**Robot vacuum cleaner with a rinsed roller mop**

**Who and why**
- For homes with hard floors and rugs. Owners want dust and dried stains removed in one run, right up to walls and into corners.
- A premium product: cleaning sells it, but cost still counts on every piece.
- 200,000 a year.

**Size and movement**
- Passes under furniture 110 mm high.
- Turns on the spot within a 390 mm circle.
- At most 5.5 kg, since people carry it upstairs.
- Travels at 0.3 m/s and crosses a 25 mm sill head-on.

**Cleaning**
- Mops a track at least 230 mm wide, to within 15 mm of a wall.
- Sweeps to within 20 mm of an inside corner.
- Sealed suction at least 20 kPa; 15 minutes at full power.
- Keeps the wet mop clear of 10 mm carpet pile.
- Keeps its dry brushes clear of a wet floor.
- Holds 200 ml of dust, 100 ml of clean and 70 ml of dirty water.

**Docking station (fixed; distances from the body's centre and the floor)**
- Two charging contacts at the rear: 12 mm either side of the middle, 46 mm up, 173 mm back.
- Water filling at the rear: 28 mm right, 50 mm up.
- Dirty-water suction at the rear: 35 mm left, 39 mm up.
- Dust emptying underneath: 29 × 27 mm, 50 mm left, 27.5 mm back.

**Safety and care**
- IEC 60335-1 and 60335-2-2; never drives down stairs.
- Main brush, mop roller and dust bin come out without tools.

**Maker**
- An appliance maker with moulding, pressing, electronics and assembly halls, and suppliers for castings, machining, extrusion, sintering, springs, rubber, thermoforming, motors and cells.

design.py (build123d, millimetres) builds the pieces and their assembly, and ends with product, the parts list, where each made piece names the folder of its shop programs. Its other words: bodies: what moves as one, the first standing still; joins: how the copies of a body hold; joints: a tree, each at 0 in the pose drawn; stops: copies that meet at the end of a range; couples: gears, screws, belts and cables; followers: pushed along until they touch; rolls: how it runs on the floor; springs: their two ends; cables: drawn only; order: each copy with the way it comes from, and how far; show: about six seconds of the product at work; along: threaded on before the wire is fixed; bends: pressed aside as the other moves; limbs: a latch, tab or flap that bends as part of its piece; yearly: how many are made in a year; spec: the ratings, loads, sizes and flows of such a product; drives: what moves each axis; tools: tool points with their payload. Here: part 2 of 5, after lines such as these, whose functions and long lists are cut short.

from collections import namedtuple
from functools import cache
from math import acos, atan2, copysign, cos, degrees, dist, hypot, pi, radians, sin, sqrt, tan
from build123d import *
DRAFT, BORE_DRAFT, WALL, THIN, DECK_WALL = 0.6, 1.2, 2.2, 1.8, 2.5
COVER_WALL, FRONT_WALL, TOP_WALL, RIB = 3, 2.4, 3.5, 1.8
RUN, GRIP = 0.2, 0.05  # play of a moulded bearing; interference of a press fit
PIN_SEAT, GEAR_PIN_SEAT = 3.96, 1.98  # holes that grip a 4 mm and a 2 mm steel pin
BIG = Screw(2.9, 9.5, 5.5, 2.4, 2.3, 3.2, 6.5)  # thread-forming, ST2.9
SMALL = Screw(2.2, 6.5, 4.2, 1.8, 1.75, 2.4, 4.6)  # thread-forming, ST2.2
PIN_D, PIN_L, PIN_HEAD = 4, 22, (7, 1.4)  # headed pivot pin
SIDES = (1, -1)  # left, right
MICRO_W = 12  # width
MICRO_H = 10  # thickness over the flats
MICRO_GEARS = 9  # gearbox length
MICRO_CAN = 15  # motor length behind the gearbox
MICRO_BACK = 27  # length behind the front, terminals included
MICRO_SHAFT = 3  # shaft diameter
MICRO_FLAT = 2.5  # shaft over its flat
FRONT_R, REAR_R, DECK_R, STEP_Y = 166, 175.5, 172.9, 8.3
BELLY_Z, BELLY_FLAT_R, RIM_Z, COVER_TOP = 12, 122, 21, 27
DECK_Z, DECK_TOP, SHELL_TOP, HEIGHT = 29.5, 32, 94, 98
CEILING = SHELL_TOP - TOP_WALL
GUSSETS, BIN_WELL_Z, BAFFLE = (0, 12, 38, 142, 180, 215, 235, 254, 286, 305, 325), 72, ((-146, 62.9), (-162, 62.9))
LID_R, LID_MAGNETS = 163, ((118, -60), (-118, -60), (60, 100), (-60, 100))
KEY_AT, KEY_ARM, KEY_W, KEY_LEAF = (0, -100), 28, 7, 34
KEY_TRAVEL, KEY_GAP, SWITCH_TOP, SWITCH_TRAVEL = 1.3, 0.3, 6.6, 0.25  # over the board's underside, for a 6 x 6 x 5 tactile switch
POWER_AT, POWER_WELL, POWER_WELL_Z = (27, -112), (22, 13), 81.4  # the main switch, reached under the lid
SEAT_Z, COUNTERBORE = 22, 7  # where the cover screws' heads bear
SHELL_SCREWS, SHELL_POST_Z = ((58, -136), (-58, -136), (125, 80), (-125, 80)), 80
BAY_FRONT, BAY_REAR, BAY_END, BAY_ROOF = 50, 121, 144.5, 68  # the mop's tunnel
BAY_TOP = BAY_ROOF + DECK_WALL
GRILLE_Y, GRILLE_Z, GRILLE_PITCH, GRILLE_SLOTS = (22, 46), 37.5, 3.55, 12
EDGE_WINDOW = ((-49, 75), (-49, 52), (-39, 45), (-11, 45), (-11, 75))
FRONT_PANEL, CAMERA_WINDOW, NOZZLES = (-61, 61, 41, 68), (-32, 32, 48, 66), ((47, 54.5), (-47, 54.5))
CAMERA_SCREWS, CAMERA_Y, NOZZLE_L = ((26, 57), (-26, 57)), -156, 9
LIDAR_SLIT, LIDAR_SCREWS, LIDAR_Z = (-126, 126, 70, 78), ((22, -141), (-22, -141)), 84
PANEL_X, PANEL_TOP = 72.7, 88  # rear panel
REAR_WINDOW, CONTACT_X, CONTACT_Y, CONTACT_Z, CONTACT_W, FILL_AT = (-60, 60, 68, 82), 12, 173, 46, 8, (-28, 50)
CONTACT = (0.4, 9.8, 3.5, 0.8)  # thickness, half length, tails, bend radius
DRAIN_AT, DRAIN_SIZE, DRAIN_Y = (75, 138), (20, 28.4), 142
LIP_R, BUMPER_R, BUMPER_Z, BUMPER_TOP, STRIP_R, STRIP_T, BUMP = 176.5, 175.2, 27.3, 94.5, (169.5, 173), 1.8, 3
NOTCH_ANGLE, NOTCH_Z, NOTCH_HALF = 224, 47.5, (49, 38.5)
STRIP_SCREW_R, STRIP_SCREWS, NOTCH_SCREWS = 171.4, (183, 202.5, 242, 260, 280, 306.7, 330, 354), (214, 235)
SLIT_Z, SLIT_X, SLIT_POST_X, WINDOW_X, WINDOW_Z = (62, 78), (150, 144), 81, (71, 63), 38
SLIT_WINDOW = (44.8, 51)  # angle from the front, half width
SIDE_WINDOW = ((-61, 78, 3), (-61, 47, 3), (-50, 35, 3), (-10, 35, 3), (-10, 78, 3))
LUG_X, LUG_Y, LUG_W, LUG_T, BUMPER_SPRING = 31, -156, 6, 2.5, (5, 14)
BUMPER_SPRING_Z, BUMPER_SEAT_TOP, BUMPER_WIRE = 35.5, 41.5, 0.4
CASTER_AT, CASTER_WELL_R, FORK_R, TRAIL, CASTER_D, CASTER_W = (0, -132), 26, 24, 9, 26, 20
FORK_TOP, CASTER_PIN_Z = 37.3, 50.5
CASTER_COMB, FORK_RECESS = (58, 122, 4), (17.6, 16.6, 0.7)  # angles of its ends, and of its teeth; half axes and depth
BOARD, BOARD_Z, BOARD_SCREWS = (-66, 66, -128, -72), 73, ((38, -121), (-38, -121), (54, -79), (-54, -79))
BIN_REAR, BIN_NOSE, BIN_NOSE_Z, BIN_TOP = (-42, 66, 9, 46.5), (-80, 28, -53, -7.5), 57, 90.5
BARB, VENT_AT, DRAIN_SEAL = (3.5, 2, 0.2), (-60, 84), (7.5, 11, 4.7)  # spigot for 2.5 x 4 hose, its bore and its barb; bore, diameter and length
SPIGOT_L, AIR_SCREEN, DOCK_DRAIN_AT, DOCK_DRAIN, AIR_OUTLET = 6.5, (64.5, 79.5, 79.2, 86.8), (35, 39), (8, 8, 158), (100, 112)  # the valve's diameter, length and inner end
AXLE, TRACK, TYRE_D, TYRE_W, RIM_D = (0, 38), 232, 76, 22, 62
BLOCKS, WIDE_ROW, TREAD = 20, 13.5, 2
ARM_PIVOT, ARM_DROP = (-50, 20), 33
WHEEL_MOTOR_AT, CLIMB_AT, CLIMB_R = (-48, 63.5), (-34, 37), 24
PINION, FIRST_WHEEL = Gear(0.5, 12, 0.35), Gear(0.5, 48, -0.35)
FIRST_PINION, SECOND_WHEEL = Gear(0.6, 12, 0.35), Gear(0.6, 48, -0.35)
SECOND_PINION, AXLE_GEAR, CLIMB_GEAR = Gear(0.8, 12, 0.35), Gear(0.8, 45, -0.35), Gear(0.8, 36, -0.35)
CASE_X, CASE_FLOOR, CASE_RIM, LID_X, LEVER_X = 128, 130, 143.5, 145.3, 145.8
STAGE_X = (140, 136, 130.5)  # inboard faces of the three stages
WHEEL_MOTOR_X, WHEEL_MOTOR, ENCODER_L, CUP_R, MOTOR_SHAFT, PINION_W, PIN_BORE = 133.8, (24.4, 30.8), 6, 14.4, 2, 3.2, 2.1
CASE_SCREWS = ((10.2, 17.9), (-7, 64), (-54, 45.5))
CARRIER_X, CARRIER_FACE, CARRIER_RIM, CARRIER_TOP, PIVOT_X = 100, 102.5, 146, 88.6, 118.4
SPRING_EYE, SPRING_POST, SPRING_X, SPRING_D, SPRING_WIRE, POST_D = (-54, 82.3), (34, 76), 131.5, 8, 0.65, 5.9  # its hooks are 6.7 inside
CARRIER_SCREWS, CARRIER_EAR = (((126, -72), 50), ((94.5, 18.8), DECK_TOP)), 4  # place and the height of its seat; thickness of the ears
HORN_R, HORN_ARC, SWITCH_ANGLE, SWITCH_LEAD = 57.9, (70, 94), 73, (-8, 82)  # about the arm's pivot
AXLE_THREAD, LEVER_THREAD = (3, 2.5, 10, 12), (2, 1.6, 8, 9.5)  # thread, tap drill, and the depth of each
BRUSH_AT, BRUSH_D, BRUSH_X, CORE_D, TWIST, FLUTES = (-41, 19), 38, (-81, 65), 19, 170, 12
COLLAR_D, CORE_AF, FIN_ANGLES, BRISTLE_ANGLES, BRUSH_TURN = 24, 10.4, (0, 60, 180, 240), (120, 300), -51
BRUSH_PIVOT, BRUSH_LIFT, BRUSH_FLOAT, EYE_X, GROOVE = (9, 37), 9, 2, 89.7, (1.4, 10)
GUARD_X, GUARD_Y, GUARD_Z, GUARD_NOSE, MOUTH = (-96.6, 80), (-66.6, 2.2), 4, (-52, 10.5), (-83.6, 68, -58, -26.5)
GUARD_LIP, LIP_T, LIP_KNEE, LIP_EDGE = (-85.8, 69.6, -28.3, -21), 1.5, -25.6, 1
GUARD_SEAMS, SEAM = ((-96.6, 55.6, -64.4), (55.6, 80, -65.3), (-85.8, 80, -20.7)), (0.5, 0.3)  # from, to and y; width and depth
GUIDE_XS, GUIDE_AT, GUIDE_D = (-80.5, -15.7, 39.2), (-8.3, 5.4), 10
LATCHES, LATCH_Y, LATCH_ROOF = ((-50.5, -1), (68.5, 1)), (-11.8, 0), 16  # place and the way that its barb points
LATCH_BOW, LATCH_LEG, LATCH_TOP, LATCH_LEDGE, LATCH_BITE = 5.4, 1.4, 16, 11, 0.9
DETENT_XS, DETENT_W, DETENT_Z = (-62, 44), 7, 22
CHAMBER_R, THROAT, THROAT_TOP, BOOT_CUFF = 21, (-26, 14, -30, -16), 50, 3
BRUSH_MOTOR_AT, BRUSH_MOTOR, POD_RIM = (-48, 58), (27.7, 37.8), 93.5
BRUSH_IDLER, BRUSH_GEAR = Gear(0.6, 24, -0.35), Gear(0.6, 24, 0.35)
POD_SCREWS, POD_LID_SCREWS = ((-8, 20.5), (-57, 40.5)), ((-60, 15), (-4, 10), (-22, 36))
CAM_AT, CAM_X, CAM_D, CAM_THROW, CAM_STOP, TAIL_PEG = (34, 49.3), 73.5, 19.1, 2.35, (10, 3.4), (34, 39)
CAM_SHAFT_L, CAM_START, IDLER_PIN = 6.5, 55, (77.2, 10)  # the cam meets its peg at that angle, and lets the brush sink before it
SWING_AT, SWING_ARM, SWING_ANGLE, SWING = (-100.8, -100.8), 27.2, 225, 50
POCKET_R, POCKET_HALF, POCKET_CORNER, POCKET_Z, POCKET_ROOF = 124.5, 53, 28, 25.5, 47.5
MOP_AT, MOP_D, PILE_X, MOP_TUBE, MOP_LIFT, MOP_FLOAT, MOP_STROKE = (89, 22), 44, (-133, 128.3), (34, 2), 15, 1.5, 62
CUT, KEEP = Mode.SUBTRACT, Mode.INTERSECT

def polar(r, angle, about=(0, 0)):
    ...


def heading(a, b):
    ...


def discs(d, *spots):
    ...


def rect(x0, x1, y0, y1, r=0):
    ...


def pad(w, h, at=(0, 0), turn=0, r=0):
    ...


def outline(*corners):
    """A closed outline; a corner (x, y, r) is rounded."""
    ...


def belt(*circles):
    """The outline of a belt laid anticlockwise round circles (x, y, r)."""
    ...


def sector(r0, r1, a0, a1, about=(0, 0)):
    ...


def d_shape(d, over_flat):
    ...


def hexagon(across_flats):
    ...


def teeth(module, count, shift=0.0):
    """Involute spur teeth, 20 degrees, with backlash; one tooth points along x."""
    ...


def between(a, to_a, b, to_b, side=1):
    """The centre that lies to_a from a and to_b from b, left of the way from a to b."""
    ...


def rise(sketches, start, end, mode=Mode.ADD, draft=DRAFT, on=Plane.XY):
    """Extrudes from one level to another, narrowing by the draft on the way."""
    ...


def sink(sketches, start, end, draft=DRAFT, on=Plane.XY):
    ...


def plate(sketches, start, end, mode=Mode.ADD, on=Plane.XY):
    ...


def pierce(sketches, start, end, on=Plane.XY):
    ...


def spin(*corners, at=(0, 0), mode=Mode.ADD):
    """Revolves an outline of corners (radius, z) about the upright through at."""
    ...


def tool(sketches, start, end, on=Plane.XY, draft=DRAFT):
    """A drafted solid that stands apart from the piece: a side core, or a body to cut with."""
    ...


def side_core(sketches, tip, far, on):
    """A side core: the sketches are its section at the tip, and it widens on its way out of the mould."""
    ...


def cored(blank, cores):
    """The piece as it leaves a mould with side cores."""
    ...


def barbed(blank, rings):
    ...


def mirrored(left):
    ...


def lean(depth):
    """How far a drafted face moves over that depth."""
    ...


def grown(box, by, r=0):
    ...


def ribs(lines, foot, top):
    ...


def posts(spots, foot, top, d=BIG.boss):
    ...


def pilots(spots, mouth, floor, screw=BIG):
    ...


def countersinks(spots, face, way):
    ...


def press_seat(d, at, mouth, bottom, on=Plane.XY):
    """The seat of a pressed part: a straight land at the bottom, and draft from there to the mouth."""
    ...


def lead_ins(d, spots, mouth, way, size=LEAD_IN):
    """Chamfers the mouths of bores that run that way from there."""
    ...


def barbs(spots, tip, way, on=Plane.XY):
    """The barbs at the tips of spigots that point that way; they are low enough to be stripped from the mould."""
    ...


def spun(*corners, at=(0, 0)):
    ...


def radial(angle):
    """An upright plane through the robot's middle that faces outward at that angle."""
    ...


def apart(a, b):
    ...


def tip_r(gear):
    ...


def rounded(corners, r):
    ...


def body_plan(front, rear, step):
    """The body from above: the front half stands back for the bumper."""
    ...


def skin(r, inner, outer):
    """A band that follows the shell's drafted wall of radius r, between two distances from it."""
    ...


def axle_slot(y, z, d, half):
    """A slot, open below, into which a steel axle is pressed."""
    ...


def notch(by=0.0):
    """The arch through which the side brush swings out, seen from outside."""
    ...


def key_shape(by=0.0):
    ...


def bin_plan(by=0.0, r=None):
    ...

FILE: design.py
def shell_blank():
    y = MOP_AT[0]
    with BuildPart() as p:
        rise(body_plan(FRONT_R, REAR_R, STEP_Y), RIM_Z, SHELL_TOP)
        fillet(p.faces().sort_by(Axis.Z)[-1].edges(), 1.5)
        sink(body_plan(FRONT_R - FRONT_WALL, REAR_R - WALL, STEP_Y + 2.5), RIM_Z, CEILING)
        # gussets, the exhaust's baffle, and the bin's well, which is open toward the blower
        wall = lambda angle: (REAR_R if 5 < angle < 175 else FRONT_R) - 2.1
        ribs([(polar(wall(a) - 11, a), polar(wall(a), a)) for a in GUSSETS], CEILING, CEILING - 9)
        ribs([BAFFLE], CEILING, BAY_TOP + 0.4)
        rise(bin_plan(2.9) - rect(-60, BIN_REAR[0] - 0.2, BIN_NOSE[3] + 2.9, 60), CEILING, BIN_WELL_Z)
        ribs([((side * 140, -55), (side * 140, 22)) for side in SIDES], CEILING, CARRIER_TOP - lean(140 - CARRIER_X) + 0.05)  # the body lies on the wheel carriers here too
        pierce(grown((HOOK[0] - MOP_STROKE, *HOOK[1:]), 1), CEILING, CEILING + 1.5)  # room for the lifted mop's hook
        rise(pad(POWER_WELL[0] + 3.2, POWER_WELL[1] + 3.2, POWER_AT, r=4.6), CEILING, POWER_WELL_Z - 1.5)
        sink(pad(*POWER_WELL, POWER_AT, r=3), SHELL_TOP, POWER_WELL_Z)
        pierce(pad(10.4, 6, POWER_AT), POWER_WELL_Z - 1.5, POWER_WELL_Z)
        sink(body_plan(FRONT_R + 0.5, REAR_R - WALL - 0.2, STEP_Y + 2.7), RIM_Z - 1, DECK_TOP)
        # open below: the mop's arch, the side brush's notch, the rear panel's place
        pierce(outline((BAY_FRONT + 0.5, 15), (BAY_FRONT + 1.2, BAY_ROOF - 0.5, 2), (y + 30.6, BAY_ROOF - 0.5, 30), (y + 31.4, 15)), -100, -190, Plane.YZ)
        pierce(outline((-40, 15), (40, 15), (38, POCKET_ROOF, 3), (-38, POCKET_ROOF, 3)), 140, 190, radial(SWING_ANGLE))
        pierce(outline((-PANEL_X - 0.1, 15), (PANEL_X + 0.1, 15), (PANEL_X - 0.7, PANEL_TOP), (0.7 - PANEL_X, PANEL_TOP)), -140, -190, Plane.XZ)
        # the deck under the lid
        posts(SHELL_SCREWS, CEILING, SHELL_POST_Z, COUNTERBORE + 3.4)
        sink(discs(COUNTERBORE, *SHELL_SCREWS), SHELL_TOP, SHELL_POST_Z + 2)
        pierce(discs(BIG.clear, *SHELL_SCREWS), SHELL_POST_Z, SHELL_POST_Z + 2)
        posts(LIDAR_SCREWS, CEILING, LIDAR_Z, SMALL.boss)
        pilots(LIDAR_SCREWS, LIDAR_Z, CEILING, SMALL)
        pierce(discs(6.05, *LID_MAGNETS), SHELL_TOP, SHELL_TOP - 2)
        sink(bin_plan(0.7), SHELL_TOP, BIN_WELL_Z)
        sink(pad(13, 40, (KEY_AT[0], KEY_AT[1] + 13), r=2), SHELL_TOP, CEILING)
    return p.part


def shell_cores():
    slots = [rect(*GRILLE_Y, z - 0.8, z + 0.8) for z in (GRILLE_Z + k * GRILLE_PITCH for k in range(GRILLE_SLOTS))]
    behind_glass = Face(rounded(EDGE_WINDOW, 3).face().outer_wire().offset_2d(-2.5))
    side = tool(slots, -177, -163, Plane.YZ).fuse(side_core(behind_glass, -152, -178, Plane.YZ), side_core(rect(-55, 50, 34, 80), -176.5, -230, Plane.YZ))
    front = side_core(grown(LIDAR_SLIT, 0, 2), 95, 180, Plane.XZ).fuse(side_core(grown(FRONT_PANEL, -2.6, 6), 145, 180, Plane.XZ), side_core(rect(-130, 130, 40, 82), 172, 230, Plane.XZ))
    return {"-X": side, "-Y": front}


def make_upper_shell():
    return cored(shell_blank(), shell_cores())


def make_lid():
    under = HEIGHT - TOP_WALL
    with BuildPart() as p:
        spin((0, HEIGHT), (LID_R - 0.1, HEIGHT, 1.5), (LID_R, SHELL_TOP), (LID_R - 2, SHELL_TOP), (LID_R - 2.1, under), (0, under))
        plate(discs(9, *LID_MAGNETS), under, SHELL_TOP)
        pierce(discs(6.05, *LID_MAGNETS), SHELL_TOP, SHELL_TOP + 2)
        ribs([((-30, y), (20, y)) for y in (-28, 38)], under, BIN_TOP + 2.1)  # keep the bin down
        pierce(pad(14, 44, (KEY_AT[0], KEY_AT[1] + 20), r=2), under, SHELL_TOP + 2.1)
        sink(key_shape(0.4), under, HEIGHT)
    return p.part


def make_start_key():
    x, y = KEY_AT
    with BuildPart() as p:
        rise(key_shape(), SHELL_TOP + KEY_TRAVEL, HEIGHT, draft=BORE_DRAFT)
        leaf, foot = rect(x - 3, x + 3, y, y + KEY_LEAF + 4), rect(x - 6, x + 6, y + KEY_LEAF, y + KEY_LEAF + 6)  # leaf spring
        for part, level in ((leaf, 0.7), (leaf, 1.8), (foot, 0)):
            rise(part, SHELL_TOP + KEY_TRAVEL, SHELL_TOP + level)
        rise(discs(4.8, KEY_AT), SHELL_TOP + KEY_TRAVEL, BOARD_Z + SWITCH_TOP + KEY_GAP)
    return p.part

def make_front_panel():
    with BuildPart() as p:
        rise(grown(FRONT_PANEL, 0, 8), 140, 170, on=Plane.XZ)
        add(skin(FRONT_R, 0, 1.5), mode=KEEP)
        outside = skin(FRONT_R, 1.5, 20)
        for x, z in NOZZLES:  # a fluted funnel round each jet
            add(tool(discs(20.6, (x, z)), 164, 149, Plane.XZ, 22) - outside)
            loft([Plane.XZ.offset(y) * outline(*(polar(r * (1 - 0.07 * (k % 2)), 9 * k, (x, z)) for k in range(40))) for y, r in ((164, 8.9), (151, 3.5))], ruled=True, mode=CUT)
            pierce(discs(4, (x, z)), 152, 148, Plane.XZ)
        add(tool(discs(SMALL.boss + 0.3, *CAMERA_SCREWS), 168, -CAMERA_Y, Plane.XZ) - outside)
        sink(discs(SMALL.pilot, *CAMERA_SCREWS), -CAMERA_Y, 163.5, on=Plane.XZ)
        sink(rect(-21, 21, 51, 63, 2), 170, 158, on=Plane.XZ)
    return p.part


def pane(sketch, on, near, far, band):
    with BuildPart() as p:
        rise(sketch, near, far, on=on)
        add(band, mode=KEEP)
    return p.part


def make_camera_window():
    return pane(grown(CAMERA_WINDOW, 0, 2), Plane.XZ, 158, 172, skin(FRONT_R, 1.5, 2.7))


def make_edge_window():
    return pane(rounded(EDGE_WINDOW, 3), Plane.YZ, -155, -170, skin(FRONT_R, 0, 1.3))


def make_rear_window():
    return pane(grown(REAR_WINDOW, -0.2, 3), Plane.XZ, -158, -178, skin(REAR_R, -1.1, 0))


def nozzle_blank():
    with BuildPart() as p:
        spin((0.4, 3), (2.2, 3), (3, 1.2), (3, 0), (1.98, 0), (1.95, -2.5), (BARB[0] / 2, -2.7), (BARB[0] / 2 - 0.06, -NOZZLE_L), (0.72, -NOZZLE_L), (0.6, 1.6), (0.4, 2))
    return p.part


def nozzle_barbs():
    return barbs([(0, 0)], -NOZZLE_L, -1)


def make_nozzle():  # its jet runs straight ahead
    return barbed(nozzle_blank(), nozzle_barbs())


def make_rear_panel():
    with BuildPart() as p:
        rise(outline((-PANEL_X, RIM_Z), (PANEL_X, RIM_Z), (PANEL_X - 0.8, PANEL_TOP - 0.1), (0.8 - PANEL_X, PANEL_TOP - 0.1)), -150, -180, on=Plane.XZ)
        add(skin(REAR_R, -WALL, 0), mode=KEEP)
        add(tool([rect(side * (PANEL_X - 4), side * (PANEL_X + 3), 35, PANEL_TOP - 2) for side in SIDES], -165, -145, Plane.XZ) & skin(REAR_R, -WALL - 1.4, -WALL))
        add(tool(grown(REAR_WINDOW, 0, 3), -178, -158, Plane.XZ) & skin(REAR_R, -1.1, 3), mode=CUT)
        sink([rect(-10, 10, 72, 79, 2), discs(9, FILL_AT), discs(10, DOCK_DRAIN_AT)], -178, -165, on=Plane.XZ)
        # flat seats for the charging contacts, and slots for their tails
        for side in SIDES:
            add(tool(pad(CONTACT_W + 4, 26, (side * CONTACT_X, CONTACT_Z)), -176, -CONTACT_Y + 1.6, Plane.XZ) - skin(REAR_R, -1, 20))
            sink(pad(CONTACT_W + 0.6, 22.4, (side * CONTACT_X, CONTACT_Z)), -177, -CONTACT_Y, on=Plane.XZ)
            pierce([pad(CONTACT_W + 0.2, 1.4, (side * CONTACT_X, CONTACT_Z + way * 9.55)) for way in SIDES], -CONTACT_Y, -CONTACT_Y + 1.6, Plane.XZ)
    return p.part


def make_contact():
    """A plated strip with a tail bent back at each end."""
    t, half, tail, r = CONTACT
    with BuildPart() as p:
        plate(outline((-half - t, -tail), (-half - t, t, r + t), (half + t, t, r + t), (half + t, -tail), (half, -tail), (half, 0, r), (-half, 0, r), (-half, -tail)), -CONTACT_W / 2, CONTACT_W / 2, on=Plane.YZ)
    return p.part


def make_drain_body():
    x = DRAIN_AT[0]
    with BuildPart() as p:
        rise(pad(*DRAIN_SIZE, DRAIN_AT, r=9.9), DECK_Z, 19.5)
        sink(pad(DRAIN_SIZE[0] - 3.6, DRAIN_SIZE[1] - 3.6, DRAIN_AT, r=8.1), 19.5, DECK_Z - 2)
        rise(discs(11, (x, DRAIN_Y)), DECK_Z - 2, 22)
        rise(discs(8.1, (x, DRAIN_Y)), DECK_Z, DECK_TOP + 2.2)
        sink(discs(5.2, (x, DRAIN_Y)), 22, DECK_TOP + 2.2)
    return p.part


def make_drain_plug():
    x = DRAIN_AT[0]
    with BuildPart() as p:
        plate(discs(14, (x, DRAIN_Y)), 22, 20)
        plate(belt((x, DRAIN_Y, 4.5), (x, DRAIN_Y - 11, 5)), 22, 20.6)
        rise(discs(5.8, (x, DRAIN_Y)), 22, 28)
        pierce(rect(x - 3, x + 3, DRAIN_Y - 11, DRAIN_Y - 8, 1), 20, 22)
        pierce(discs(11.6, (x, DRAIN_Y)) - discs(10.4, (x, DRAIN_Y)), 20, 20.4)
    return p.part


# ---------------------------------------------------------------- bumper
STRIP_TOP, BUMPER_TOP_R = BUMPER_Z + STRIP_T, BUMPER_R - 0.9
STRIP_SPOTS = [polar(STRIP_SCREW_R, a) for a in STRIP_SCREWS]
NOTCH_SPOTS = [polar(STRIP_SCREW_R, a) for a in NOTCH_SCREWS]


def in_notch(by):
    return tool(notch(by), 140, 190, radial(NOTCH_ANGLE), 0)


def bumper_side():
    """From the side: the bumper ends at the wheel axis, with a round top corner."""
    return outline((-190, BUMPER_Z - 1), (0, BUMPER_Z - 1), (-lean(HEIGHT - BUMPER_Z), BUMPER_TOP + 2.3, 6), (-190, BUMPER_TOP + 2.3))


def bumper_blank():
    inner = BUMPER_R - 4.3
    with BuildPart() as p:
        spin((STRIP_R[0], BUMPER_Z), (LIP_R, BUMPER_Z), (LIP_R - 0.1, 31.3), (BUMPER_R, 34), (BUMPER_TOP_R, BUMPER_TOP), (inner + 0.9, BUMPER_TOP), (inner, 31.3), (STRIP_R[0] + 0.1, 31.3))
        add(spun((STRIP_R[0] + 0.15, BUMPER_Z), (LIP_R - 0.15, BUMPER_Z), (LIP_R - 0.5, 60), (STRIP_R[0] + 0.5, 60)) & in_notch(4))
        plate(bumper_side(), -190, 190, KEEP, Plane.YZ)
        add(in_notch(0), mode=CUT)
        # the rebate for the retaining strip, and its screws' bosses
        pierce(discs(2 * STRIP_R[1] + 0.3), BUMPER_Z, STRIP_TOP)
        add(tool(discs(2 * STRIP_R[1] + 0.7), 15, 60) & in_notch(STRIP_T), mode=CUT)
        for spots, z in ((STRIP_SPOTS, BUMPER_Z), (NOTCH_SPOTS, NOTCH_Z)):
            pierce(discs(6, *spots), z, z + STRIP_T)
            posts(spots, z + STRIP_T, z + 8, SMALL.boss)
            pilots(spots, z + STRIP_T, z + 7.1, SMALL)
    return p.part


def bumper_cores():
    (low, high), (wide, narrow), (window_top, window_foot) = SLIT_Z, SLIT_X, WINDOW_X
    middle = outline((-window_foot, WINDOW_Z, 3), (window_foot, WINDOW_Z, 3), (window_top, low), (SLIT_POST_X - 1.6, low), (SLIT_POST_X - 1.6, high), (1.6 - SLIT_POST_X, high), (1.6 - SLIT_POST_X, low), (-window_top, low))
    wings = [outline((side * (SLIT_POST_X + 1.6), low), (side * wide, low, 2), (side * narrow, high, 2), (side * (SLIT_POST_X + 1.6), high)) for side in SIDES]
    front = tool(middle, 182, 145, Plane.XZ).fuse(tool(wings, 182, 75, Plane.XZ), side_core(rect(-153, 153, 35, 81), 180, 230, Plane.XZ))
    return {"-Y": front, "-X": side_core(outline(*SIDE_WINDOW), -155, -230, Plane.YZ)}


def make_bumper():
    return cored(bumper_blank(), bumper_cores())


def make_slit_window():
    """It closes a wing of the slit from behind; drawn at the front, and turned into place."""
    band = spun((BUMPER_R - 5.8, 31.3), (BUMPER_R - 4.3, 31.3), (BUMPER_R - 3.4, BUMPER_TOP), (BUMPER_R - 4.9, BUMPER_TOP))
    return pane(rect(-SLIT_WINDOW[1], SLIT_WINDOW[1], SLIT_Z[0] - 2, SLIT_Z[1] + 2, 2), Plane.XZ, 158, 174, band)


def make_bumper_cap():
    r = BUMPER_TOP_R
    with BuildPart() as p:
        spin((169.3, BUMPER_TOP), (170.1, BUMPER_TOP), (170.15, BUMPER_TOP - 1.5), (171.6, BUMPER_TOP - 1.5), (171.65, BUMPER_TOP), (r, BUMPER_TOP), (r - 0.05, BUMPER_TOP + 2, 1.4), (169.35, BUMPER_TOP + 2, 0.5))
        plate(bumper_side() & rect(-190, -3.6, 0, HEIGHT), -190, 190, KEEP, Plane.YZ)
    return p.part


def make_bumper_strip():
    with BuildPart() as p:
        plate(sector(*STRIP_R, 180.4, 359.6), BUMPER_Z, STRIP_TOP)
        add(spun((STRIP_R[0], BUMPER_Z), (STRIP_R[1], BUMPER_Z), (STRIP_R[1] - 0.3, 55), (STRIP_R[0] + 0.3, 55)) & in_notch(STRIP_T))
        add(in_notch(0), mode=CUT)
        # bridges, which slide between the deck and the bottom cover
        plate([sector(163.5, STRIP_R[0] + 1, a, b) for a, b in ((243, 247.5), (258.3, 263.7), (276.3, 281.7), (291, 326))], BUMPER_Z, STRIP_TOP)
        plate([sector(165, STRIP_R[0] + 1, a, b) for a, b in ((182, 197), (326, 358))], BUMPER_Z, STRIP_TOP)
        for x in (LUG_X, -LUG_X):
            plate(rect(x - LUG_W / 2, x + LUG_W / 2, -167, LUG_Y + LUG_T), BUMPER_Z, STRIP_TOP)
            rise(rect(x - LUG_W / 2, x + LUG_W / 2, LUG_Y, LUG_Y + LUG_T), STRIP_TOP, BUMPER_SEAT_TOP + 4)
        for spots, z in ((STRIP_SPOTS, BUMPER_Z), (NOTCH_SPOTS, NOTCH_Z)):
            plate(discs(5.7, *spots), z, z + STRIP_T)
            countersinks(spots, z, 1)
    return p.part


def coil(d, wire, length):
    with BuildPart() as p:
        plate(discs(d) - discs(d - 2 * wire), 0, length)
    return p.part


def make_bumper_spring():
    return coil(BUMPER_SPRING[0], BUMPER_WIRE, BUMPER_SPRING[1])


# ---------------------------------------------------------------- caster
def fork_body(inset):
    with BuildPart(mode=Mode.PRIVATE) as p:
        rise(discs(2 * (FORK_R - inset)), FORK_TOP - 2, 2)
        split(bisect_by=Plane((0, TRAIL, 8.6 + inset), z_dir=(0, 0.16, 1)))
        fillet(p.faces().filter_by(GeomType.PLANE).sort_by(Axis.Z)[0].edges(), 7 - inset)
    return p.part


def make_caster_fork():
    roof = CASTER_D + 1.5
    with BuildPart() as p:
        add(fork_body(0))
        add(fork_body(2), mode=CUT)
        rise(rect(-12.9, 12.9, TRAIL - 16.4, 30, 6), 2, roof + 2)
        rise(pad(35, 7, (0, TRAIL)), 2, CASTER_D / 2 + 3.5)
        add(fork_body(0), mode=KEEP)
        posts([(0, 0)], roof + 2, FORK_TOP, 8.6)
        sink(rect(-10.8, 10.8, TRAIL - 14.3, 40, 4), 2, roof)
        axle_slot(TRAIL, CASTER_D / 2, 3, 15.2)
        with BuildSketch(mode=Mode.PRIVATE) as crescent:
            with Locations((0, TRAIL)):
                Ellipse(*FORK_RECESS[:2])
        add(tool(crescent.sketch, 2, 14, draft=0).split(Plane((0, TRAIL, 8.6 + FORK_RECESS[2]), z_dir=(0, 0.16, 1)), Keep.BOTTOM), mode=CUT)
        pierce(discs(PIN_D - GRIP), roof, FORK_TOP)
    return p.part


def make_caster_wheel():
    r, half = CASTER_D / 2, CASTER_W / 2
    with BuildPart() as p:
        with BuildSketch(Plane.XZ):
            with BuildLine():
                ThreePointArc((r - 2.6, half), (r - 0.75, half / 2), (r, 0))
                Polyline((r, 0), (1.52, 0), (1.62, half), (3.4, half), (3.5, 1.1), (r - 4.3, 1.1), (r - 4.1, half), (r - 2.6, half))
            make_face()
        revolve(axis=Axis.Z)
        mirror(about=Plane.XY)
    return p.part


def headed_pin(length):
    r, (head, high) = PIN_D / 2, PIN_HEAD
    with BuildPart() as p:
        spin((0, -length), (r - 0.4, -length), (r, 0.8 - length), (r, 0), (head / 2, 0), (head / 2, high, 0.4), (0, high))
    return p.part


def make_pivot_pin():
    return headed_pin(PIN_L)

# ---------------------------------------------------------------- wheel module
SECOND_AT = between(AXLE, apart(AXLE_GEAR, SECOND_PINION), CLIMB_AT, apart(CLIMB_GEAR, SECOND_PINION), -1)
FIRST_AT = between(SECOND_AT, apart(SECOND_WHEEL, FIRST_PINION), WHEEL_MOTOR_AT, apart(FIRST_WHEEL, PINION), -1)
WHEEL_MOTOR_SCREWS = [polar(8.5, heading(WHEEL_MOTOR_AT, FIRST_AT) + way * 90, WHEEL_MOTOR_AT) for way in SIDES]
HUB_X = (TRACK / 2 - TYRE_W / 2 + 0.5, TRACK / 2 + TYRE_W / 2 - 0.5)
SWITCH_TILT = SWITCH_ANGLE - 90
SWITCH_AT = polar(5.4, SWITCH_TILT, polar(HORN_R + 0.1 + 5.6, SWITCH_ANGLE, ARM_PIVOT))  # the tip of its lever lies on the horn
SWITCH_HOLES = [polar(u, SWITCH_TILT, SWITCH_AT) for u in (-3.25, 3.25)]  # a screw and a peg, at the D2F's pitch
FIRST_PIN, SECOND_PIN = (130.6, 14), (128.2, 16)  # inboard end and length; both ends lie in blind holes
BEARING_X, HEX_X, HEX_AF, BEARING_SEAT = CASE_X - 5, 112, 8, 10.005  # 10 k5, for a 6800 bearing


def case_plan(inset=0.0):
    return belt((*AXLE, tip_r(AXLE_GEAR) + 2.3 - inset), (*FIRST_AT, tip_r(FIRST_WHEEL) + 2.4 - inset), (*WHEEL_MOTOR_AT, CUP_R - inset), (*CLIMB_AT, tip_r(CLIMB_GEAR) + 2.3 - inset))


@cache
def make_left_gearcase():
    with BuildPart() as p:
        rise(case_plan(), CASE_X, CASE_RIM)
        sink(case_plan(1.6), CASE_RIM, CASE_FLOOR)
        posts(CASE_SCREWS, CASE_X, CASE_RIM, SMALL.boss)
        pilots(CASE_SCREWS, CASE_RIM, CASE_FLOOR, SMALL)
        # motor cup, which runs in the carrier's slot
        rise(discs(2 * CUP_R - 0.8, WHEEL_MOTOR_AT), CASE_FLOOR, WHEEL_MOTOR_X + 2)
        rise(discs(2 * CUP_R, WHEEL_MOTOR_AT), CASE_X, CARRIER_X)
        # the horn holds the drop switch in until the wheel has dropped 28 degrees; a rib ties its end to the cup
        horn_end = HORN_ARC[0] + 1.5
        rise(sector(HORN_R - 2, HORN_R + 0.4, *HORN_ARC, ARM_PIVOT), CASE_X, CARRIER_FACE + 0.5, draft=1)
        rise(belt(*((*polar(HORN_R - k, horn_end, ARM_PIVOT), 1.1) for k in (1, 7.5))), CASE_X, CARRIER_FACE + 0.5, draft=1)
        posts([FIRST_AT], CASE_FLOOR, STAGE_X[1] - 0.2, 4.8)
        posts([SECOND_AT], CASE_X, CASE_X - 0.6, 5)
        sink(discs(WHEEL_MOTOR[0] + 0.1 + 2 * lean(WHEEL_MOTOR_X - CARRIER_X), WHEEL_MOTOR_AT), CARRIER_X, WHEEL_MOTOR_X)
        pierce([discs(6.6, WHEEL_MOTOR_AT), discs(2.8, *WHEEL_MOTOR_SCREWS)], WHEEL_MOTOR_X, WHEEL_MOTOR_X + 2)
        # seat for the 6800 bearing, gear pins, climbing shaft
        posts([AXLE], CASE_X, BEARING_X, 23)
        pierce(discs(19 - GRIP, AXLE), BEARING_X, CASE_X)
        lead_ins(19 - GRIP, [AXLE], BEARING_X, 1)
        pierce([discs(16.6, AXLE), discs(5 + RUN, CLIMB_AT)], CASE_X, CASE_FLOOR)
        pierce(discs(GEAR_PIN_SEAT, FIRST_AT), STAGE_X[1], FIRST_PIN[0])
        pierce(discs(GEAR_PIN_SEAT, SECOND_AT), CASE_FLOOR, SECOND_PIN[0])
        lead_ins(GEAR_PIN_SEAT, [FIRST_AT], STAGE_X[1] - 0.2, -1, 0.3)
        lead_ins(GEAR_PIN_SEAT, [SECOND_AT], CASE_FLOOR, -1, 0.3)
        # pivot lug and spring eye
        plate(belt((*ARM_PIVOT, 4.4), (*polar(16, heading(CLIMB_AT, ARM_PIVOT), CLIMB_AT), 6)), CASE_X, CASE_FLOOR)
        rise(discs(8.8, ARM_PIVOT), CASE_X, PIVOT_X)
        pierce(discs(PIN_D + RUN / 2, ARM_PIVOT), PIVOT_X, CASE_FLOOR)
        rise(belt((*SPRING_EYE, 3.5), (*polar(CUP_R - 0.5, 108, WHEEL_MOTOR_AT), 1.2)), CASE_X, SPRING_X + 1)
        sink(discs(2.6, SPRING_EYE), SPRING_X + 1, CASE_X)
    return p.part


def make_right_gearcase():
    return mirrored(make_left_gearcase())


@cache
def make_left_gear_lid():
    with BuildPart() as p:
        plate([case_plan(lean(CASE_RIM - CASE_X)), discs(SMALL.boss + 1.2, *CASE_SCREWS)], CASE_RIM, LID_X)
        posts([SECOND_AT], CASE_RIM, STAGE_X[0] - 0.2, 4.8)
        pierce([discs(6 + RUN, AXLE), discs(7 + RUN, CLIMB_AT)], CASE_RIM, LID_X)
        countersinks(CASE_SCREWS, LID_X, -1)
        for at, pin in ((FIRST_AT, FIRST_PIN), (SECOND_AT, SECOND_PIN)):
            pierce(discs(2.05, at), STAGE_X[0] - 1, sum(pin) + 0.1)
        # two pilots enter the case before the pins and journals meet their holes
        for at, r, arc in ((AXLE, tip_r(AXLE_GEAR) + 0.65, (-110, 40)), (WHEEL_MOTOR_AT, CUP_R - 1.65, (100, 190))):
            add(spun((r - 1.4, CASE_RIM), (r, CASE_RIM), (r - 0.3, CASE_RIM - 5), (r - 1.3, CASE_RIM - 5), at=at) & tool(sector(r - 2, r + 1, *arc, at), CASE_RIM, CASE_RIM - 5, draft=0))
        for d, at, mouth in ((2.05, FIRST_AT, CASE_RIM), (2.05, SECOND_AT, STAGE_X[0] - 0.2), (6 + RUN, AXLE, CASE_RIM), (7 + RUN, CLIMB_AT, CASE_RIM)):
            lead_ins(d, [at], mouth, 1, 0.3)
    return p.part


def make_right_gear_lid():
    return mirrored(make_left_gear_lid())


def make_motor_pinion():
    with BuildPart() as p:
        plate(teeth(*PINION), 0, PINION_W)
        pierce(discs(MOTOR_SHAFT - 0.02), 0, PINION_W)
        lead_ins(MOTOR_SHAFT - 0.02, [(0, 0)], 0, 1, 0.3)
    return p.part


def make_first_gear():
    with BuildPart() as p:
        plate(teeth(*FIRST_WHEEL), 0, 3)
        plate(teeth(*FIRST_PINION), 0, STAGE_X[1] - STAGE_X[0])
        pierce(discs(PIN_BORE), -4, 3)
    return p.part


def make_second_gear():
    with BuildPart() as p:
        plate(teeth(*SECOND_WHEEL), 0, 3.5)
        plate(teeth(*SECOND_PINION), 0, STAGE_X[2] - STAGE_X[1] - 0.2)
        pierce(discs(PIN_BORE), -6, 3.5)
    return p.part


def gear_with_web(gear, hub):
    rise(teeth(*gear), STAGE_X[2], STAGE_X[2] + 5)
    sink(discs(2 * tip_r(gear) - 7.6), STAGE_X[2] + 5, STAGE_X[2] + 2.5)
    rise(discs(hub), STAGE_X[2] + 2.5, STAGE_X[2] + 5)


def tapped(blank, thread, mouth, way):
    size, drill, threaded, drilled = thread
    with BuildPart() as p:
        add(blank)
        spin(*((r, mouth + way * deep) for r, deep in ((0, 0), (size / 2, 0), (size / 2, threaded), (drill / 2, threaded), (drill / 2, drilled), (0, drilled + 0.3 * drill))), mode=CUT)
    return p.part


def axle_gear_blank():
    with BuildPart() as p:
        gear_with_web(AXLE_GEAR, 8.4)
        rise(discs(12), STAGE_X[2], CASE_X)
        plate(discs(BEARING_SEAT), CASE_X, BEARING_X)
        rise(hexagon(HEX_AF + 0.1), BEARING_X, HEX_X)
        rise(discs(6.1), STAGE_X[2] + 5, LID_X)
        sink(discs(3.9), LID_X, CASE_X - 1)
    return p.part


def make_axle_gear():
    return tapped(axle_gear_blank(), AXLE_THREAD, HEX_X, 1)


def climbing_gear_blank():
    with BuildPart() as p:
        gear_with_web(CLIMB_GEAR, 8.4)
        plate(discs(8.4), STAGE_X[2], CASE_FLOOR + 0.1)
        rise(discs(5.05), STAGE_X[2], CASE_X + 0.2)
        rise(discs(8.3), STAGE_X[2] + 5, CASE_RIM - 0.2)
        plate(discs(7.05), CASE_RIM - 0.2, LEVER_X)
        rise(hexagon(5.52), LEVER_X, LEVER_X + 2.5)
    return p.part


def make_climbing_gear():
    return tapped(climbing_gear_blank(), LEVER_THREAD, LEVER_X + 2.5, -1)


def lever_plan(by):
    return [belt((0, 0, 4.8 + by), (way * (CLIMB_R - 6.5), 0, 3.7 + by)) for way in SIDES]


def make_climbing_lever():
    """Two lobes that reach ahead of the tyre and pull the robot up a step."""
    with BuildPart() as p:
        rise(lever_plan(0), LEVER_X, LEVER_X + 3.9)
        pierce(hexagon(5.5), LEVER_X, LEVER_X + 2.5)
        pierce(discs(SMALL.clear), LEVER_X, LEVER_X + 3.9)
    return p.part


def make_climbing_tread():
    with BuildPart() as p:
        rise(lever_plan(1.5), LEVER_X, LEVER_X + 3.9)
        rise([discs(2.4, polar(5.3, a + (way < 0) * 180, (way * (CLIMB_R - 6.5), 0))) for way in SIDES for a in range(-90, 91, 45)], LEVER_X, LEVER_X + 3.9)
        sink(lever_plan(0), LEVER_X, LEVER_X + 3.9)
    return p.part


def make_wheel_hub():
    (x0, x1), r = HUB_X, RIM_D / 2
    with BuildPart() as p:
        spin((0, HEX_X - 2), (7, HEX_X - 2), (7.1, 119.5), (14.2, 119.5), (14.3, x1 - 2), (r - 2.4, x1 - 2), (r - 2.1, x0), (r - 0.2, x0), (r + 0.2, x1),
             (12.4, x1), (12.3, 121.5), (6.3, 121.5), (6.25, BEARING_X), (0, BEARING_X))
        rise([Rot(Z=60 * k + 30) * rect(13, r - 1, -0.9, 0.9) for k in range(6)], x1 - 2, x0 + 6)
        sink(hexagon(HEX_AF + 0.15), BEARING_X, HEX_X)
        pierce(discs(BIG.clear), HEX_X - 2, HEX_X)
    return p.part


def make_tyre():
    r, half, pitch = TYRE_D / 2, TYRE_W / 2, 360 / BLOCKS
    row = WIDE_ROW - half
    crown = [(r, -0.3), *((r - deep, groove + by) for groove in (-0.16, 0, 0.16) for deep, by in ((0, -0.03), (0.4, 0), (0, 0.03))), (r, 0.3)]  # three sipes a block
    with BuildPart() as p:
        spin((RIM_D / 2 - 0.6, -half), (r - TREAD - 0.15, -half), (r - TREAD, row), (r - TREAD - 0.1, half), (RIM_D / 2 - 0.6, half), (RIM_D / 2 - 0.8, row))
        for end, turn in ((-half, 0), (half, pitch / 2)):
            lug = tool(outline(polar(r - TREAD - 1, -0.39 * pitch), *(polar(a, b * pitch) for a, b in crown), polar(r - TREAD - 1, 0.39 * pitch)), row, end)
            add([Rot(Z=turn + pitch * k) * lug for k in range(BLOCKS)])
        # cushioning pockets in both shoulders
        pockets = [Rot(Z=pitch * k * 2 / 3) * pad(1.8, 4.2, (r - TREAD - 2.2, 0), r=0.85) for k in range(BLOCKS * 3 // 2)]
        sink(pockets, -half, -half + 6)
        sink(pockets, half, half - 6)
    return p.part


def carrier_plan(inset, bottom):
    return outline((-60.5 + inset, bottom), (-60.5 + inset, 40 + inset * 0.28), (-66.5 + inset, 50 + inset * 0.28, 6 - inset), (-66.5 + inset, CARRIER_TOP - inset, 5 - inset), (44.6 - inset, CARRIER_TOP - inset, 18 - inset), (44.6 - inset, bottom))


def ear(y0, y1, z, root, screw_x, tip, on=Plane.XY, thick=2):
    """A flat ear that runs out along the pull, with a slot for an upright screw; it lies on a boss of height z."""
    by = lean(screw_x - root)
    rise(rect(y0, y1, z - by, z + thick + by), root, tip, on=on)


def ear_slot(y, z, screw_x, tip, on=Plane.XY, thick=2):
    way = 1 if tip > screw_x else -1
    sink(pad(BIG.clear, thick + 3, (y, z + thick / 2)), tip, screw_x - way * BIG.clear / 2, on=on)


def carrier():
    ((front_x, front_y), front_z), ((rear_x, rear_y), rear_z) = CARRIER_SCREWS
    r, start, cup = dist(ARM_PIVOT, WHEEL_MOTOR_AT), heading(ARM_PIVOT, WHEEL_MOTOR_AT), CUP_R - lean(CASE_X - CARRIER_FACE)
    rise(carrier_plan(0, 19.5), CARRIER_X, CARRIER_RIM)
    sink(carrier_plan(2, 10), CARRIER_RIM, CARRIER_FACE)
    plate(rect(-58, 42, 15, 21), CARRIER_X, CARRIER_FACE)
    # the slot's ends stop the arm
    pierce(sector(r - cup - 0.3, r + cup + 0.3, start - ARM_DROP, start, ARM_PIVOT) + discs(2 * cup, WHEEL_MOTOR_AT, polar(r, start - ARM_DROP, ARM_PIVOT)), CARRIER_X, CARRIER_FACE)
    posts([ARM_PIVOT], CARRIER_FACE, PIVOT_X - 0.2, 8.8)
    pierce(discs(PIN_SEAT, ARM_PIVOT), PIVOT_X, PIVOT_X - 11)
    lead_ins(PIN_SEAT, [ARM_PIVOT], PIVOT_X - 0.2, -1)
    sink(discs(PIN_D + 0.6, ARM_PIVOT), CARRIER_X, PIVOT_X - 11)
    posts([SPRING_POST], CARRIER_FACE, SPRING_X + 5, POST_D)
    sink(discs(3.8, SPRING_POST), CARRIER_X, SPRING_X - 6)
    pilots([SPRING_POST], SPRING_X + 5, SPRING_X - 6)
    plate(discs(1.9, SWITCH_HOLES[1]), CARRIER_FACE, CARRIER_FACE + 4)
    plate(discs(4.4, SWITCH_HOLES[0]), CARRIER_X, CARRIER_X - 2.2)
    pierce(discs(1.45, SWITCH_HOLES[0]), CARRIER_X - 2.2, CARRIER_FACE)
    pierce(discs(3.6, SWITCH_LEAD), CARRIER_X, CARRIER_FACE)
    posts([BRUSH_PIVOT], CARRIER_X, EYE_X + 0.2, 8.2)
    pierce(discs(PIN_SEAT, BRUSH_PIVOT), EYE_X, CARRIER_FACE)
    lead_ins(PIN_SEAT, [BRUSH_PIVOT], EYE_X + 0.2, 1)
    ear(front_y - 5.5, -65.5, front_z, CARRIER_X, front_x, front_x + 4, thick=CARRIER_EAR)
    ear_slot(front_y, front_z, front_x, front_x + 4, thick=CARRIER_EAR)
    ear(BRUSH_PIVOT[0] + 3, rear_y + 9, rear_z + lean(CARRIER_X - rear_x), CARRIER_X, rear_x, rear_x - 4, thick=CARRIER_EAR - lean(CARRIER_X - rear_x))
    ear_slot(rear_y, rear_z, rear_x, rear_x - 4, thick=CARRIER_EAR)


def make_left_carrier():
    with BuildPart() as p:
        carrier()
        # sleeve for the brush's lift motor; its lead leaves by the slot on top, inboard of the wheel well
        rise(pad(MICRO_W + 4, MICRO_H + 3.8, CAM_AT, r=1.5), CARRIER_X, CAM_X + MICRO_GEARS + 1)
        rise([pad(4, 3, (CAM_AT[0] + way * (CAM_STOP[0] - 0.3), CAM_AT[1] - CAM_STOP[1] / 2 - 1.35)) for way in SIDES], CARRIER_X, CAM_X + 0.5)
        sink(pad(MICRO_W + 0.3, MICRO_H + 0.3, CAM_AT), CAM_X + MICRO_GEARS + 1, CAM_X + MICRO_GEARS + MICRO_CAN)
        pierce(pad(10, 5.6, CAM_AT), CAM_X + MICRO_GEARS + MICRO_CAN, CAM_X + MICRO_BACK + 0.5)
        sink(pad(4, 7, (CAM_AT[0], CAM_AT[1] + 5)), CAM_X + MICRO_GEARS + 1, CARRIER_X)
    return p.part


def make_right_carrier():
    with BuildPart() as p:
        carrier()
    return mirrored(p.part)


SPRING_WAY = heading(SPRING_EYE, SPRING_POST)

SPRING_ENDS = (polar(3.55, SPRING_WAY, SPRING_EYE), polar(-POST_D / 2 - 0.1, SPRING_WAY, SPRING_POST))


def make_wheel_spring():
    return coil(SPRING_D, SPRING_WIRE, dist(*SPRING_ENDS))


# ---------------------------------------------------------------- main brush
BRUSH_IDLER_AT = polar(apart(BRUSH_GEAR, BRUSH_IDLER), 100, BRUSH_AT)
BRUSH_FIRST_AT = between(BRUSH_IDLER_AT, apart(BRUSH_IDLER, FIRST_PINION), BRUSH_MOTOR_AT, apart(FIRST_WHEEL, PINION), -1)
BRUSH_MOTOR_SCREWS = [polar(8, heading(BRUSH_MOTOR_AT, BRUSH_FIRST_AT) + way * 90, BRUSH_MOTOR_AT) for way in SIDES]
CORE_L = BRUSH_X[1] - BRUSH_X[0]
SADDLE_XS = (BRUSH_X[0] - 7, BRUSH_X[1] + 7)
POD_X, BRUSH_PIN_X = GUARD_X[1], GUARD_X[1] + 0.6
DRIVE_BEARING_XS = (POD_X - 1.8, POD_RIM - 4)  # inboard faces of the 6700 and the 685


def vault(at, r, bottom, front=None):
    """A round roof about at on two drafted walls; with front, the roof runs on flat to a wall there."""
    y, z = at
    with BuildSketch(mode=Mode.PRIVATE) as s:
        with BuildLine():
            if front is None:
                ThreePointArc((y + r, z), (y, z + r), (y - r, z))
                Polyline((y - r, z), (y - r - lean(z - bottom), bottom), (y + r + lean(z - bottom), bottom), (y + r, z))
            else:
                CenterArc(at, r, 0, 90)
                Polyline((y, z + r), (front + lean(z + r - bottom), z + r), (front, bottom), (y + r + lean(z - bottom), bottom), (y + r, z))
        make_face()
    return s.sketch


def guard_section(low, high):
    (front, rear), (knee, nose) = GUARD_Y, GUARD_NOSE
    line = [(rear, GUARD_Z), (knee, GUARD_Z), (front, nose)]
    return outline(*((y, z + low) for y, z in line), *((y, z + high) for y, z in line[::-1]))


def pivot_arm(foot):
    y, z = BRUSH_PIVOT
    return outline((-15, 15), (0.5, 15), (0.5, foot), (GUARD_Y[1] + 0.05, foot), (2.8, z - 4), (y, z - 4), (y - 3, z + 2.6)) + discs(8, BRUSH_PIVOT)


def brush_housing_blank():
    x0, x1, rear, roof = GUARD_X[0], POD_X + 0.5, GUARD_Y[1], LATCH_ROOF
    wall_y = BRUSH_AT[0] + CHAMBER_R + WALL
    with BuildPart() as p:
        plate([vault(BRUSH_AT, CHAMBER_R + WALL, GUARD_Z), outline((-25, GUARD_Z), (rear, GUARD_Z), (rear - 0.15, roof), (-25, roof))], x0, x1, on=Plane.YZ)
        rise(grown(THROAT, 2.3, 4), roof - 1, THROAT_TOP - 1.1)
        rise(grown(THROAT, 2.3 - lean(THROAT_TOP - 0.1 - roof), 3.7), THROAT_TOP - 1.1, THROAT_TOP, draft=42)  # leads the bin's boot on
        rise([pad(DETENT_W + 2, 2.4, (x, GUARD_Y[0] + 2.7)) for x in DETENT_XS], GUARD_Z, DETENT_Z)
        for y, z in POD_SCREWS:
            rise(rect(POD_X - 6, x1 + 1, y - 2.3, y + 2.3), z - 11, z + 2.3)
        sink([pad(DETENT_W + 2.6, 1.8, (x, GUARD_Y[0] + 2)) for x in DETENT_XS], GUARD_Z, GUARD_NOSE[1] + 2.6)
        rise(rect(x0, x1, -80, 20), GUARD_Z, 60, KEEP)
        add(tool([vault(BRUSH_AT, CHAMBER_R, 0), outline((wall_y, 0), (rear - 2, 0), (rear - 2.15, roof - 2), (wall_y + 0.15, roof - 2))], x0, x1, Plane.YZ, 0)
            & tool(rect(x0 + WALL, POD_X - 2, -80, 20), 0, 60), mode=CUT)
        rise(rect(THROAT[0] - 2.3, THROAT[1] + 2.3, wall_y - 0.5, THROAT[3] + 2.1), roof - 1, GUARD_Z)
        sink(grown(THROAT, 0.2, 2), 0, THROAT_TOP)
        # bearing saddles
        add(tool([pad(4.1, 44, (x, BRUSH_AT[0])) for x in SADDLE_XS], 41, BRUSH_AT[1] + 0.1) & tool(vault(BRUSH_AT, CHAMBER_R + 1, 0), x0, x1, Plane.YZ, 0))
        for x in SADDLE_XS:
            pierce(discs(16, BRUSH_AT), x - 2.6, x + 2.6, Plane.YZ)
        pierce([vault(BRUSH_AT, 9.4, 0), vault(BRUSH_IDLER_AT, 4.1, 0)], POD_X - 3, x1 + 1, Plane.YZ)
        add(tool(pivot_arm(GUARD_Z), -92, -84, Plane.YZ, 0) & tool(rect(-EYE_X - 0.3, 4 - EYE_X, -20, 20), GUARD_Z, 45))
        pierce(guard_section(-8, 2) + rect(0, 5, 0, GUARD_Z + 2), x0 - 1, x1 + 1, Plane.YZ)
        # a ledge for each latch's barb, and the window through which its bow rises
        y0, y1 = LATCH_Y[0] + 1.8, LATCH_Y[1] - 1.8
        rise([rect(x + way * 0.85, x + way * 4, y0 - 1.8, y1 + 0.6) for x, way in LATCHES], roof - 2, LATCH_LEDGE - 2.5)
        pierce([rect(x - way * (LATCH_BOW + 1.3), x + way * 0.95, y0, y1) for x, way in LATCHES], roof - 2, roof)
        sink([rect(x, x + way * 2.3, y0 + 0.05, y1 - 0.05) for x, way in LATCHES], roof, LATCH_LEDGE)
    return p.part


def brush_housing_cores():
    end = side_core(rect(-70, 6, 2, 48), POD_X, 130, Plane.YZ).fuse(tool(discs(SMALL.pilot + 0.05, *POD_SCREWS), POD_X + 1, POD_X - 5.2, Plane.YZ))
    return {"+X": end, "-X": side_core(discs(PIN_D + RUN / 2, BRUSH_PIVOT), 5 - EYE_X, -130, Plane.YZ)}


def make_brush_housing():
    return cored(brush_housing_blank(), brush_housing_cores())


def brush_guard_blank():
    top, (y, z) = GUARD_Z + 2, GUIDE_AT
    with BuildPart() as p:
        plate(guard_section(0, 2), GUARD_X[0], GUARD_X[1] - 0.2, on=Plane.YZ)
        x0, x1, y0, y1 = MOUTH
        pierce(outline((x0, y0, 8), (x1, y0, 8), (x1, y1), (x0, y1)), 0, 20)
        pierce(discs(BRUSH_D + 3.2, BRUSH_AT), x0, x1, Plane.YZ)
        # seams of the skid plate
        wide, deep = SEAM
        seams = [rect(u, v, at - wide / 2, at + wide / 2) for u, v, at in GUARD_SEAMS] + [rect(GUARD_LIP[0] - wide, GUARD_LIP[0], GUARD_LIP[2], GUARD_Y[1] + 1)]
        add(tool(seams, 0, 20, draft=0) & tool(guard_section(-1, deep), GUARD_X[0], GUARD_X[1], Plane.YZ, 0), mode=CUT)
        for x in SADDLE_XS:
            rise(pad(3.8, 21, (x, BRUSH_AT[0])), top, BRUSH_AT[1] - 0.1)
            pierce(discs(16, BRUSH_AT), x - 2.6, x + 2.6, Plane.YZ)
        for x in GUIDE_XS:
            plate(pad(15, 5, (x, y)), top, z + 2.6)
            sink(pad(4.3, GUIDE_D + 2, (x, y), r=1), GUARD_Z, z + 2.6)
            pierce(belt((y, z, 1 - GRIP / 2), (y, z - 4, 1.05)), x - 6.2, x + 6.2, Plane.YZ)
        # two latches, each a bow with one free leg: pinched inward by 2 from below, it draws its barb off the ledge
        for x, way in LATCHES:
            pierce([rect(x - way * 9, x - way * (LATCH_BOW + 1), *LATCH_Y), rect(x - way * (LATCH_BOW - LATCH_LEG / 2 - 0.02), x + way * 9, *LATCH_Y)], GUARD_Z, top)
            half, crown, tip = LATCH_LEG / 2, LATCH_TOP + LATCH_BOW / 2, 0.95 + LATCH_BITE
            bow = ((-LATCH_BOW - half - 0.2, top), (-LATCH_BOW - half, crown + half, 3), (half, crown + half, 3), (half + 0.05, LATCH_LEDGE + 4), (tip - 0.02, LATCH_LEDGE + 0.6), (tip, LATCH_LEDGE + 0.05), (half + 0.08, LATCH_LEDGE + 0.05),
                   (half, GUARD_Z), (0.15 - half, GUARD_Z), (-half, crown - half, 1.7), (half + 0.2 - LATCH_BOW, crown - half, 1.7), (half + 0.02 - LATCH_BOW, top))
            add(tool(outline(*((x + way * u, *rest) for u, *rest in bow)), -5, 20, Plane.XZ, 0) & tool(rect(x - 9, x + 9, LATCH_Y[0] + 2, LATCH_Y[1] - 2), GUARD_Z, crown + 2))
        rise([pad(DETENT_W, 2.6, (x, GUARD_Y[0] + 1.3)) for x in DETENT_XS], GUARD_NOSE[1] + 0.6, DETENT_Z + 3.5)
    return p.part


def brush_guard_cores():
    """A slide thins the two front arms and leaves a bump on each, ramped both ways, which clicks over the housing's lug."""
    back, foot = GUARD_Y[0] + 1.45, GUARD_NOSE[1] + 2.1
    bump = outline((back - 1, DETENT_Z - 0.3), (back, DETENT_Z - 0.3), (back + 0.85, DETENT_Z + 0.6), (back - 0.1, DETENT_Z + 3.6), (back - 1, DETENT_Z + 3.6))
    fingers = [side_core(rect(x - 5, x + 5, foot, DETENT_Z + 5), -back, -20, Plane.XZ) - tool(bump, x - 6, x + 6, Plane.YZ, 0) for x in DETENT_XS]
    return {"+Y": tool(rect(DETENT_XS[0] - 8, DETENT_XS[1] + 8, foot - 2, DETENT_Z + 7), -8, -40, Plane.XZ, 0).fuse(*fingers)}


def make_brush_guard():
    return cored(brush_guard_blank(), brush_guard_cores())


def make_guard_lip():
    """It slopes down behind the brush, closes the mouth's rear and scoops."""
    x0, x1, front, rear = GUARD_LIP
    with BuildPart() as p:
        plate(outline((rear, GUARD_Z), (LIP_KNEE - 0.9, GUARD_Z), (front - 0.2, LIP_EDGE), (front + 0.9, LIP_EDGE), (LIP_KNEE, GUARD_Z - LIP_T), (rear, GUARD_Z - LIP_T)), x0, x1, on=Plane.YZ)
    return p.part


def make_guide_wheel():
    with BuildPart() as p:
        spin((1.1, -1.5), (GUIDE_D / 2 - 1, -1.5), (GUIDE_D / 2, 0), (GUIDE_D / 2 - 1, 1.5), (1.1, 1.5))
    return p.part


def pod_plan(inset=0.0):
    return belt(*((y, z, r - inset) for y, z, r in ((-63.6, 13, 3), (-50.8, 9, 5), (-0.8, 7, 3), (-0.8, 24, 3), (*BRUSH_MOTOR_AT, 14), (-63.6, 40, 3))))


def make_brush_gearcase():
    """Its gears run in grease, on steel pins and ball bearings."""
    floor, mouth = POD_X + 2, DRIVE_BEARING_XS[0]
    with BuildPart() as p:
        rise(pod_plan(), POD_X, POD_RIM)
        plate([pivot_arm(14), belt((*BRUSH_PIVOT, 4), (*TAIL_PEG, 3))], POD_X, POD_X + 3)
        sink(pod_plan(1.8), POD_RIM, floor)
        rise(discs(7.9, BRUSH_PIVOT), POD_X + 3, EYE_X, draft=BORE_DRAFT)
        rise(discs(4.5, TAIL_PEG), POD_X, CAM_X - 5.5)
        posts(POD_LID_SCREWS, floor, POD_RIM, SMALL.boss)
        pilots(POD_LID_SCREWS, POD_RIM, floor, SMALL)
        plate([discs(7.4, BRUSH_IDLER_AT), discs(17.6, BRUSH_AT)], floor, floor + 0.7)
        plate(discs(7.4, BRUSH_IDLER_AT), POD_X, IDLER_PIN[0])
        plate(discs(18.2, BRUSH_AT), POD_X, mouth)
        pierce(discs(PIN_SEAT, BRUSH_IDLER_AT), IDLER_PIN[0], floor + 0.7)
        lead_ins(PIN_SEAT, [BRUSH_IDLER_AT], floor + 0.7, -1)
        press_seat(15, BRUSH_AT, mouth, mouth + 4)
        lead_ins(15 - GRIP, [BRUSH_AT], mouth, 1, 0.3)
        pierce(discs(13.6, BRUSH_AT), mouth, floor + 0.7)
        plate(discs(4.6, BRUSH_FIRST_AT), floor, floor + 1.3)
        pierce(discs(GEAR_PIN_SEAT, BRUSH_FIRST_AT), BRUSH_PIN_X, floor + 1.3)
        pierce([discs(10.1, BRUSH_MOTOR_AT), discs(2.8, *BRUSH_MOTOR_SCREWS), discs(SMALL.clear, *POD_SCREWS)], POD_X, floor)
        sink(discs(PIN_D + RUN / 2 + 0.3, BRUSH_PIVOT), POD_X, EYE_X, 0.9)
    return p.part


def make_brush_gear_lid():
    with BuildPart() as p:
        plate(pod_plan(lean(POD_RIM - POD_X)), POD_RIM, POD_RIM + THIN)
        plate(discs(4.6, BRUSH_FIRST_AT), POD_RIM, POD_RIM - 2.8)
        rise(discs(2.8, polar(4.2, heading(BRUSH_FIRST_AT, BRUSH_IDLER_AT), BRUSH_IDLER_AT)), POD_RIM, POD_X + 7)  # keeps the idler on its pin
        pierce(discs(2.05, BRUSH_FIRST_AT), POD_RIM - 3, BRUSH_PIN_X + FIRST_PIN[1] + 0.1)
        mouth = DRIVE_BEARING_XS[1]
        rise(discs(14.6, BRUSH_AT), POD_RIM, mouth)
        press_seat(11, BRUSH_AT, mouth, mouth + 5)
        lead_ins(11 - GRIP, [BRUSH_AT], mouth, 1)
        pierce([discs(9, BRUSH_AT), discs(SMALL.clear, *POD_LID_SCREWS)], POD_RIM, POD_RIM + THIN)
    return p.part


def idler(gear, width, bore=4 + RUN / 2):
    with BuildPart() as p:
        plate(teeth(*gear), 0, width)
        pierce(discs(bore), 0, width)
    return p.part


def make_brush_idler():
    return idler(BRUSH_IDLER, 4, 8 - GRIP)


def make_brush_drive_gear():
    inner, outer = DRIVE_BEARING_XS
    with BuildPart() as p:
        plate(teeth(*BRUSH_GEAR), POD_X + 2.8, POD_X + 6.8)
        plate(discs(11.2), POD_X + 2.8, inner + 4)
        plate(discs(10.02), inner + 4, inner)
        rise(discs(9.9), inner, POD_X - 5)
        sink(pad(3.3, 12), POD_X - 5, inner - 0.05)
        rise(discs(6.9), POD_X + 6.8, outer)
        plate(discs(5.02), outer, outer + 5)
        sink(discs(2.6), outer + 5, POD_X + 0.2)
    return p.part


def make_lift_cam():
    with BuildPart() as p:
        plate(discs(CAM_D, (0, CAM_THROW)), 2, 5)
        plate(discs(6.4), 5, CAM_SHAFT_L)
        plate(discs(CAM_STOP[1], (-CAM_STOP[0], 0)), 5, 2)
        rise(discs(CAM_STOP[1], (-CAM_STOP[0], 0)), 2, -3)  # meets a rib of the carrier at each end
        pierce(d_shape(MICRO_SHAFT - 0.03, MICRO_FLAT - 0.03), 2, CAM_SHAFT_L)
    return p.part


def twisted(sketch, on=Plane.XY):
    """The sketch carried along the brush, turning as it goes; it is the section at the middle."""
    start = on.offset(-CORE_L / 2)
    with BuildPart() as p:
        add(Solid.extrude_linear_with_rotation((start * (Rot(Z=-TWIST / 2) * sketch)).face(), start.origin, on.z_dir * CORE_L, TWIST))
    return p.part


def brush_core_blank():
    """Every other land has a groove, in which a fin or a bristle strip has its foot."""
    r, pitch, (deep, half) = CORE_D / 2, 360 / FLUTES, GROOVE
    land, groove = ((r / cos(radians(7)), -7), (r / cos(radians(7)), 7)), ((r, -half), (r - deep, 0), (r, half))
    return twisted(outline(*(polar(a, pitch * k + b) for k in range(FLUTES) for a, b in (*(land if k % 2 else groove), (r - 0.55, pitch / 2)))))


def brush_core_cores():
    bore = Rot(Z=-BRUSH_TURN) * hexagon(CORE_AF)
    return {"-Z": side_core(bore, 0, -CORE_L, Plane.XY), "+Z": side_core(bore, 0, CORE_L, Plane.XY)}


def make_brush_core():
    return cored(brush_core_blank(), brush_core_cores())
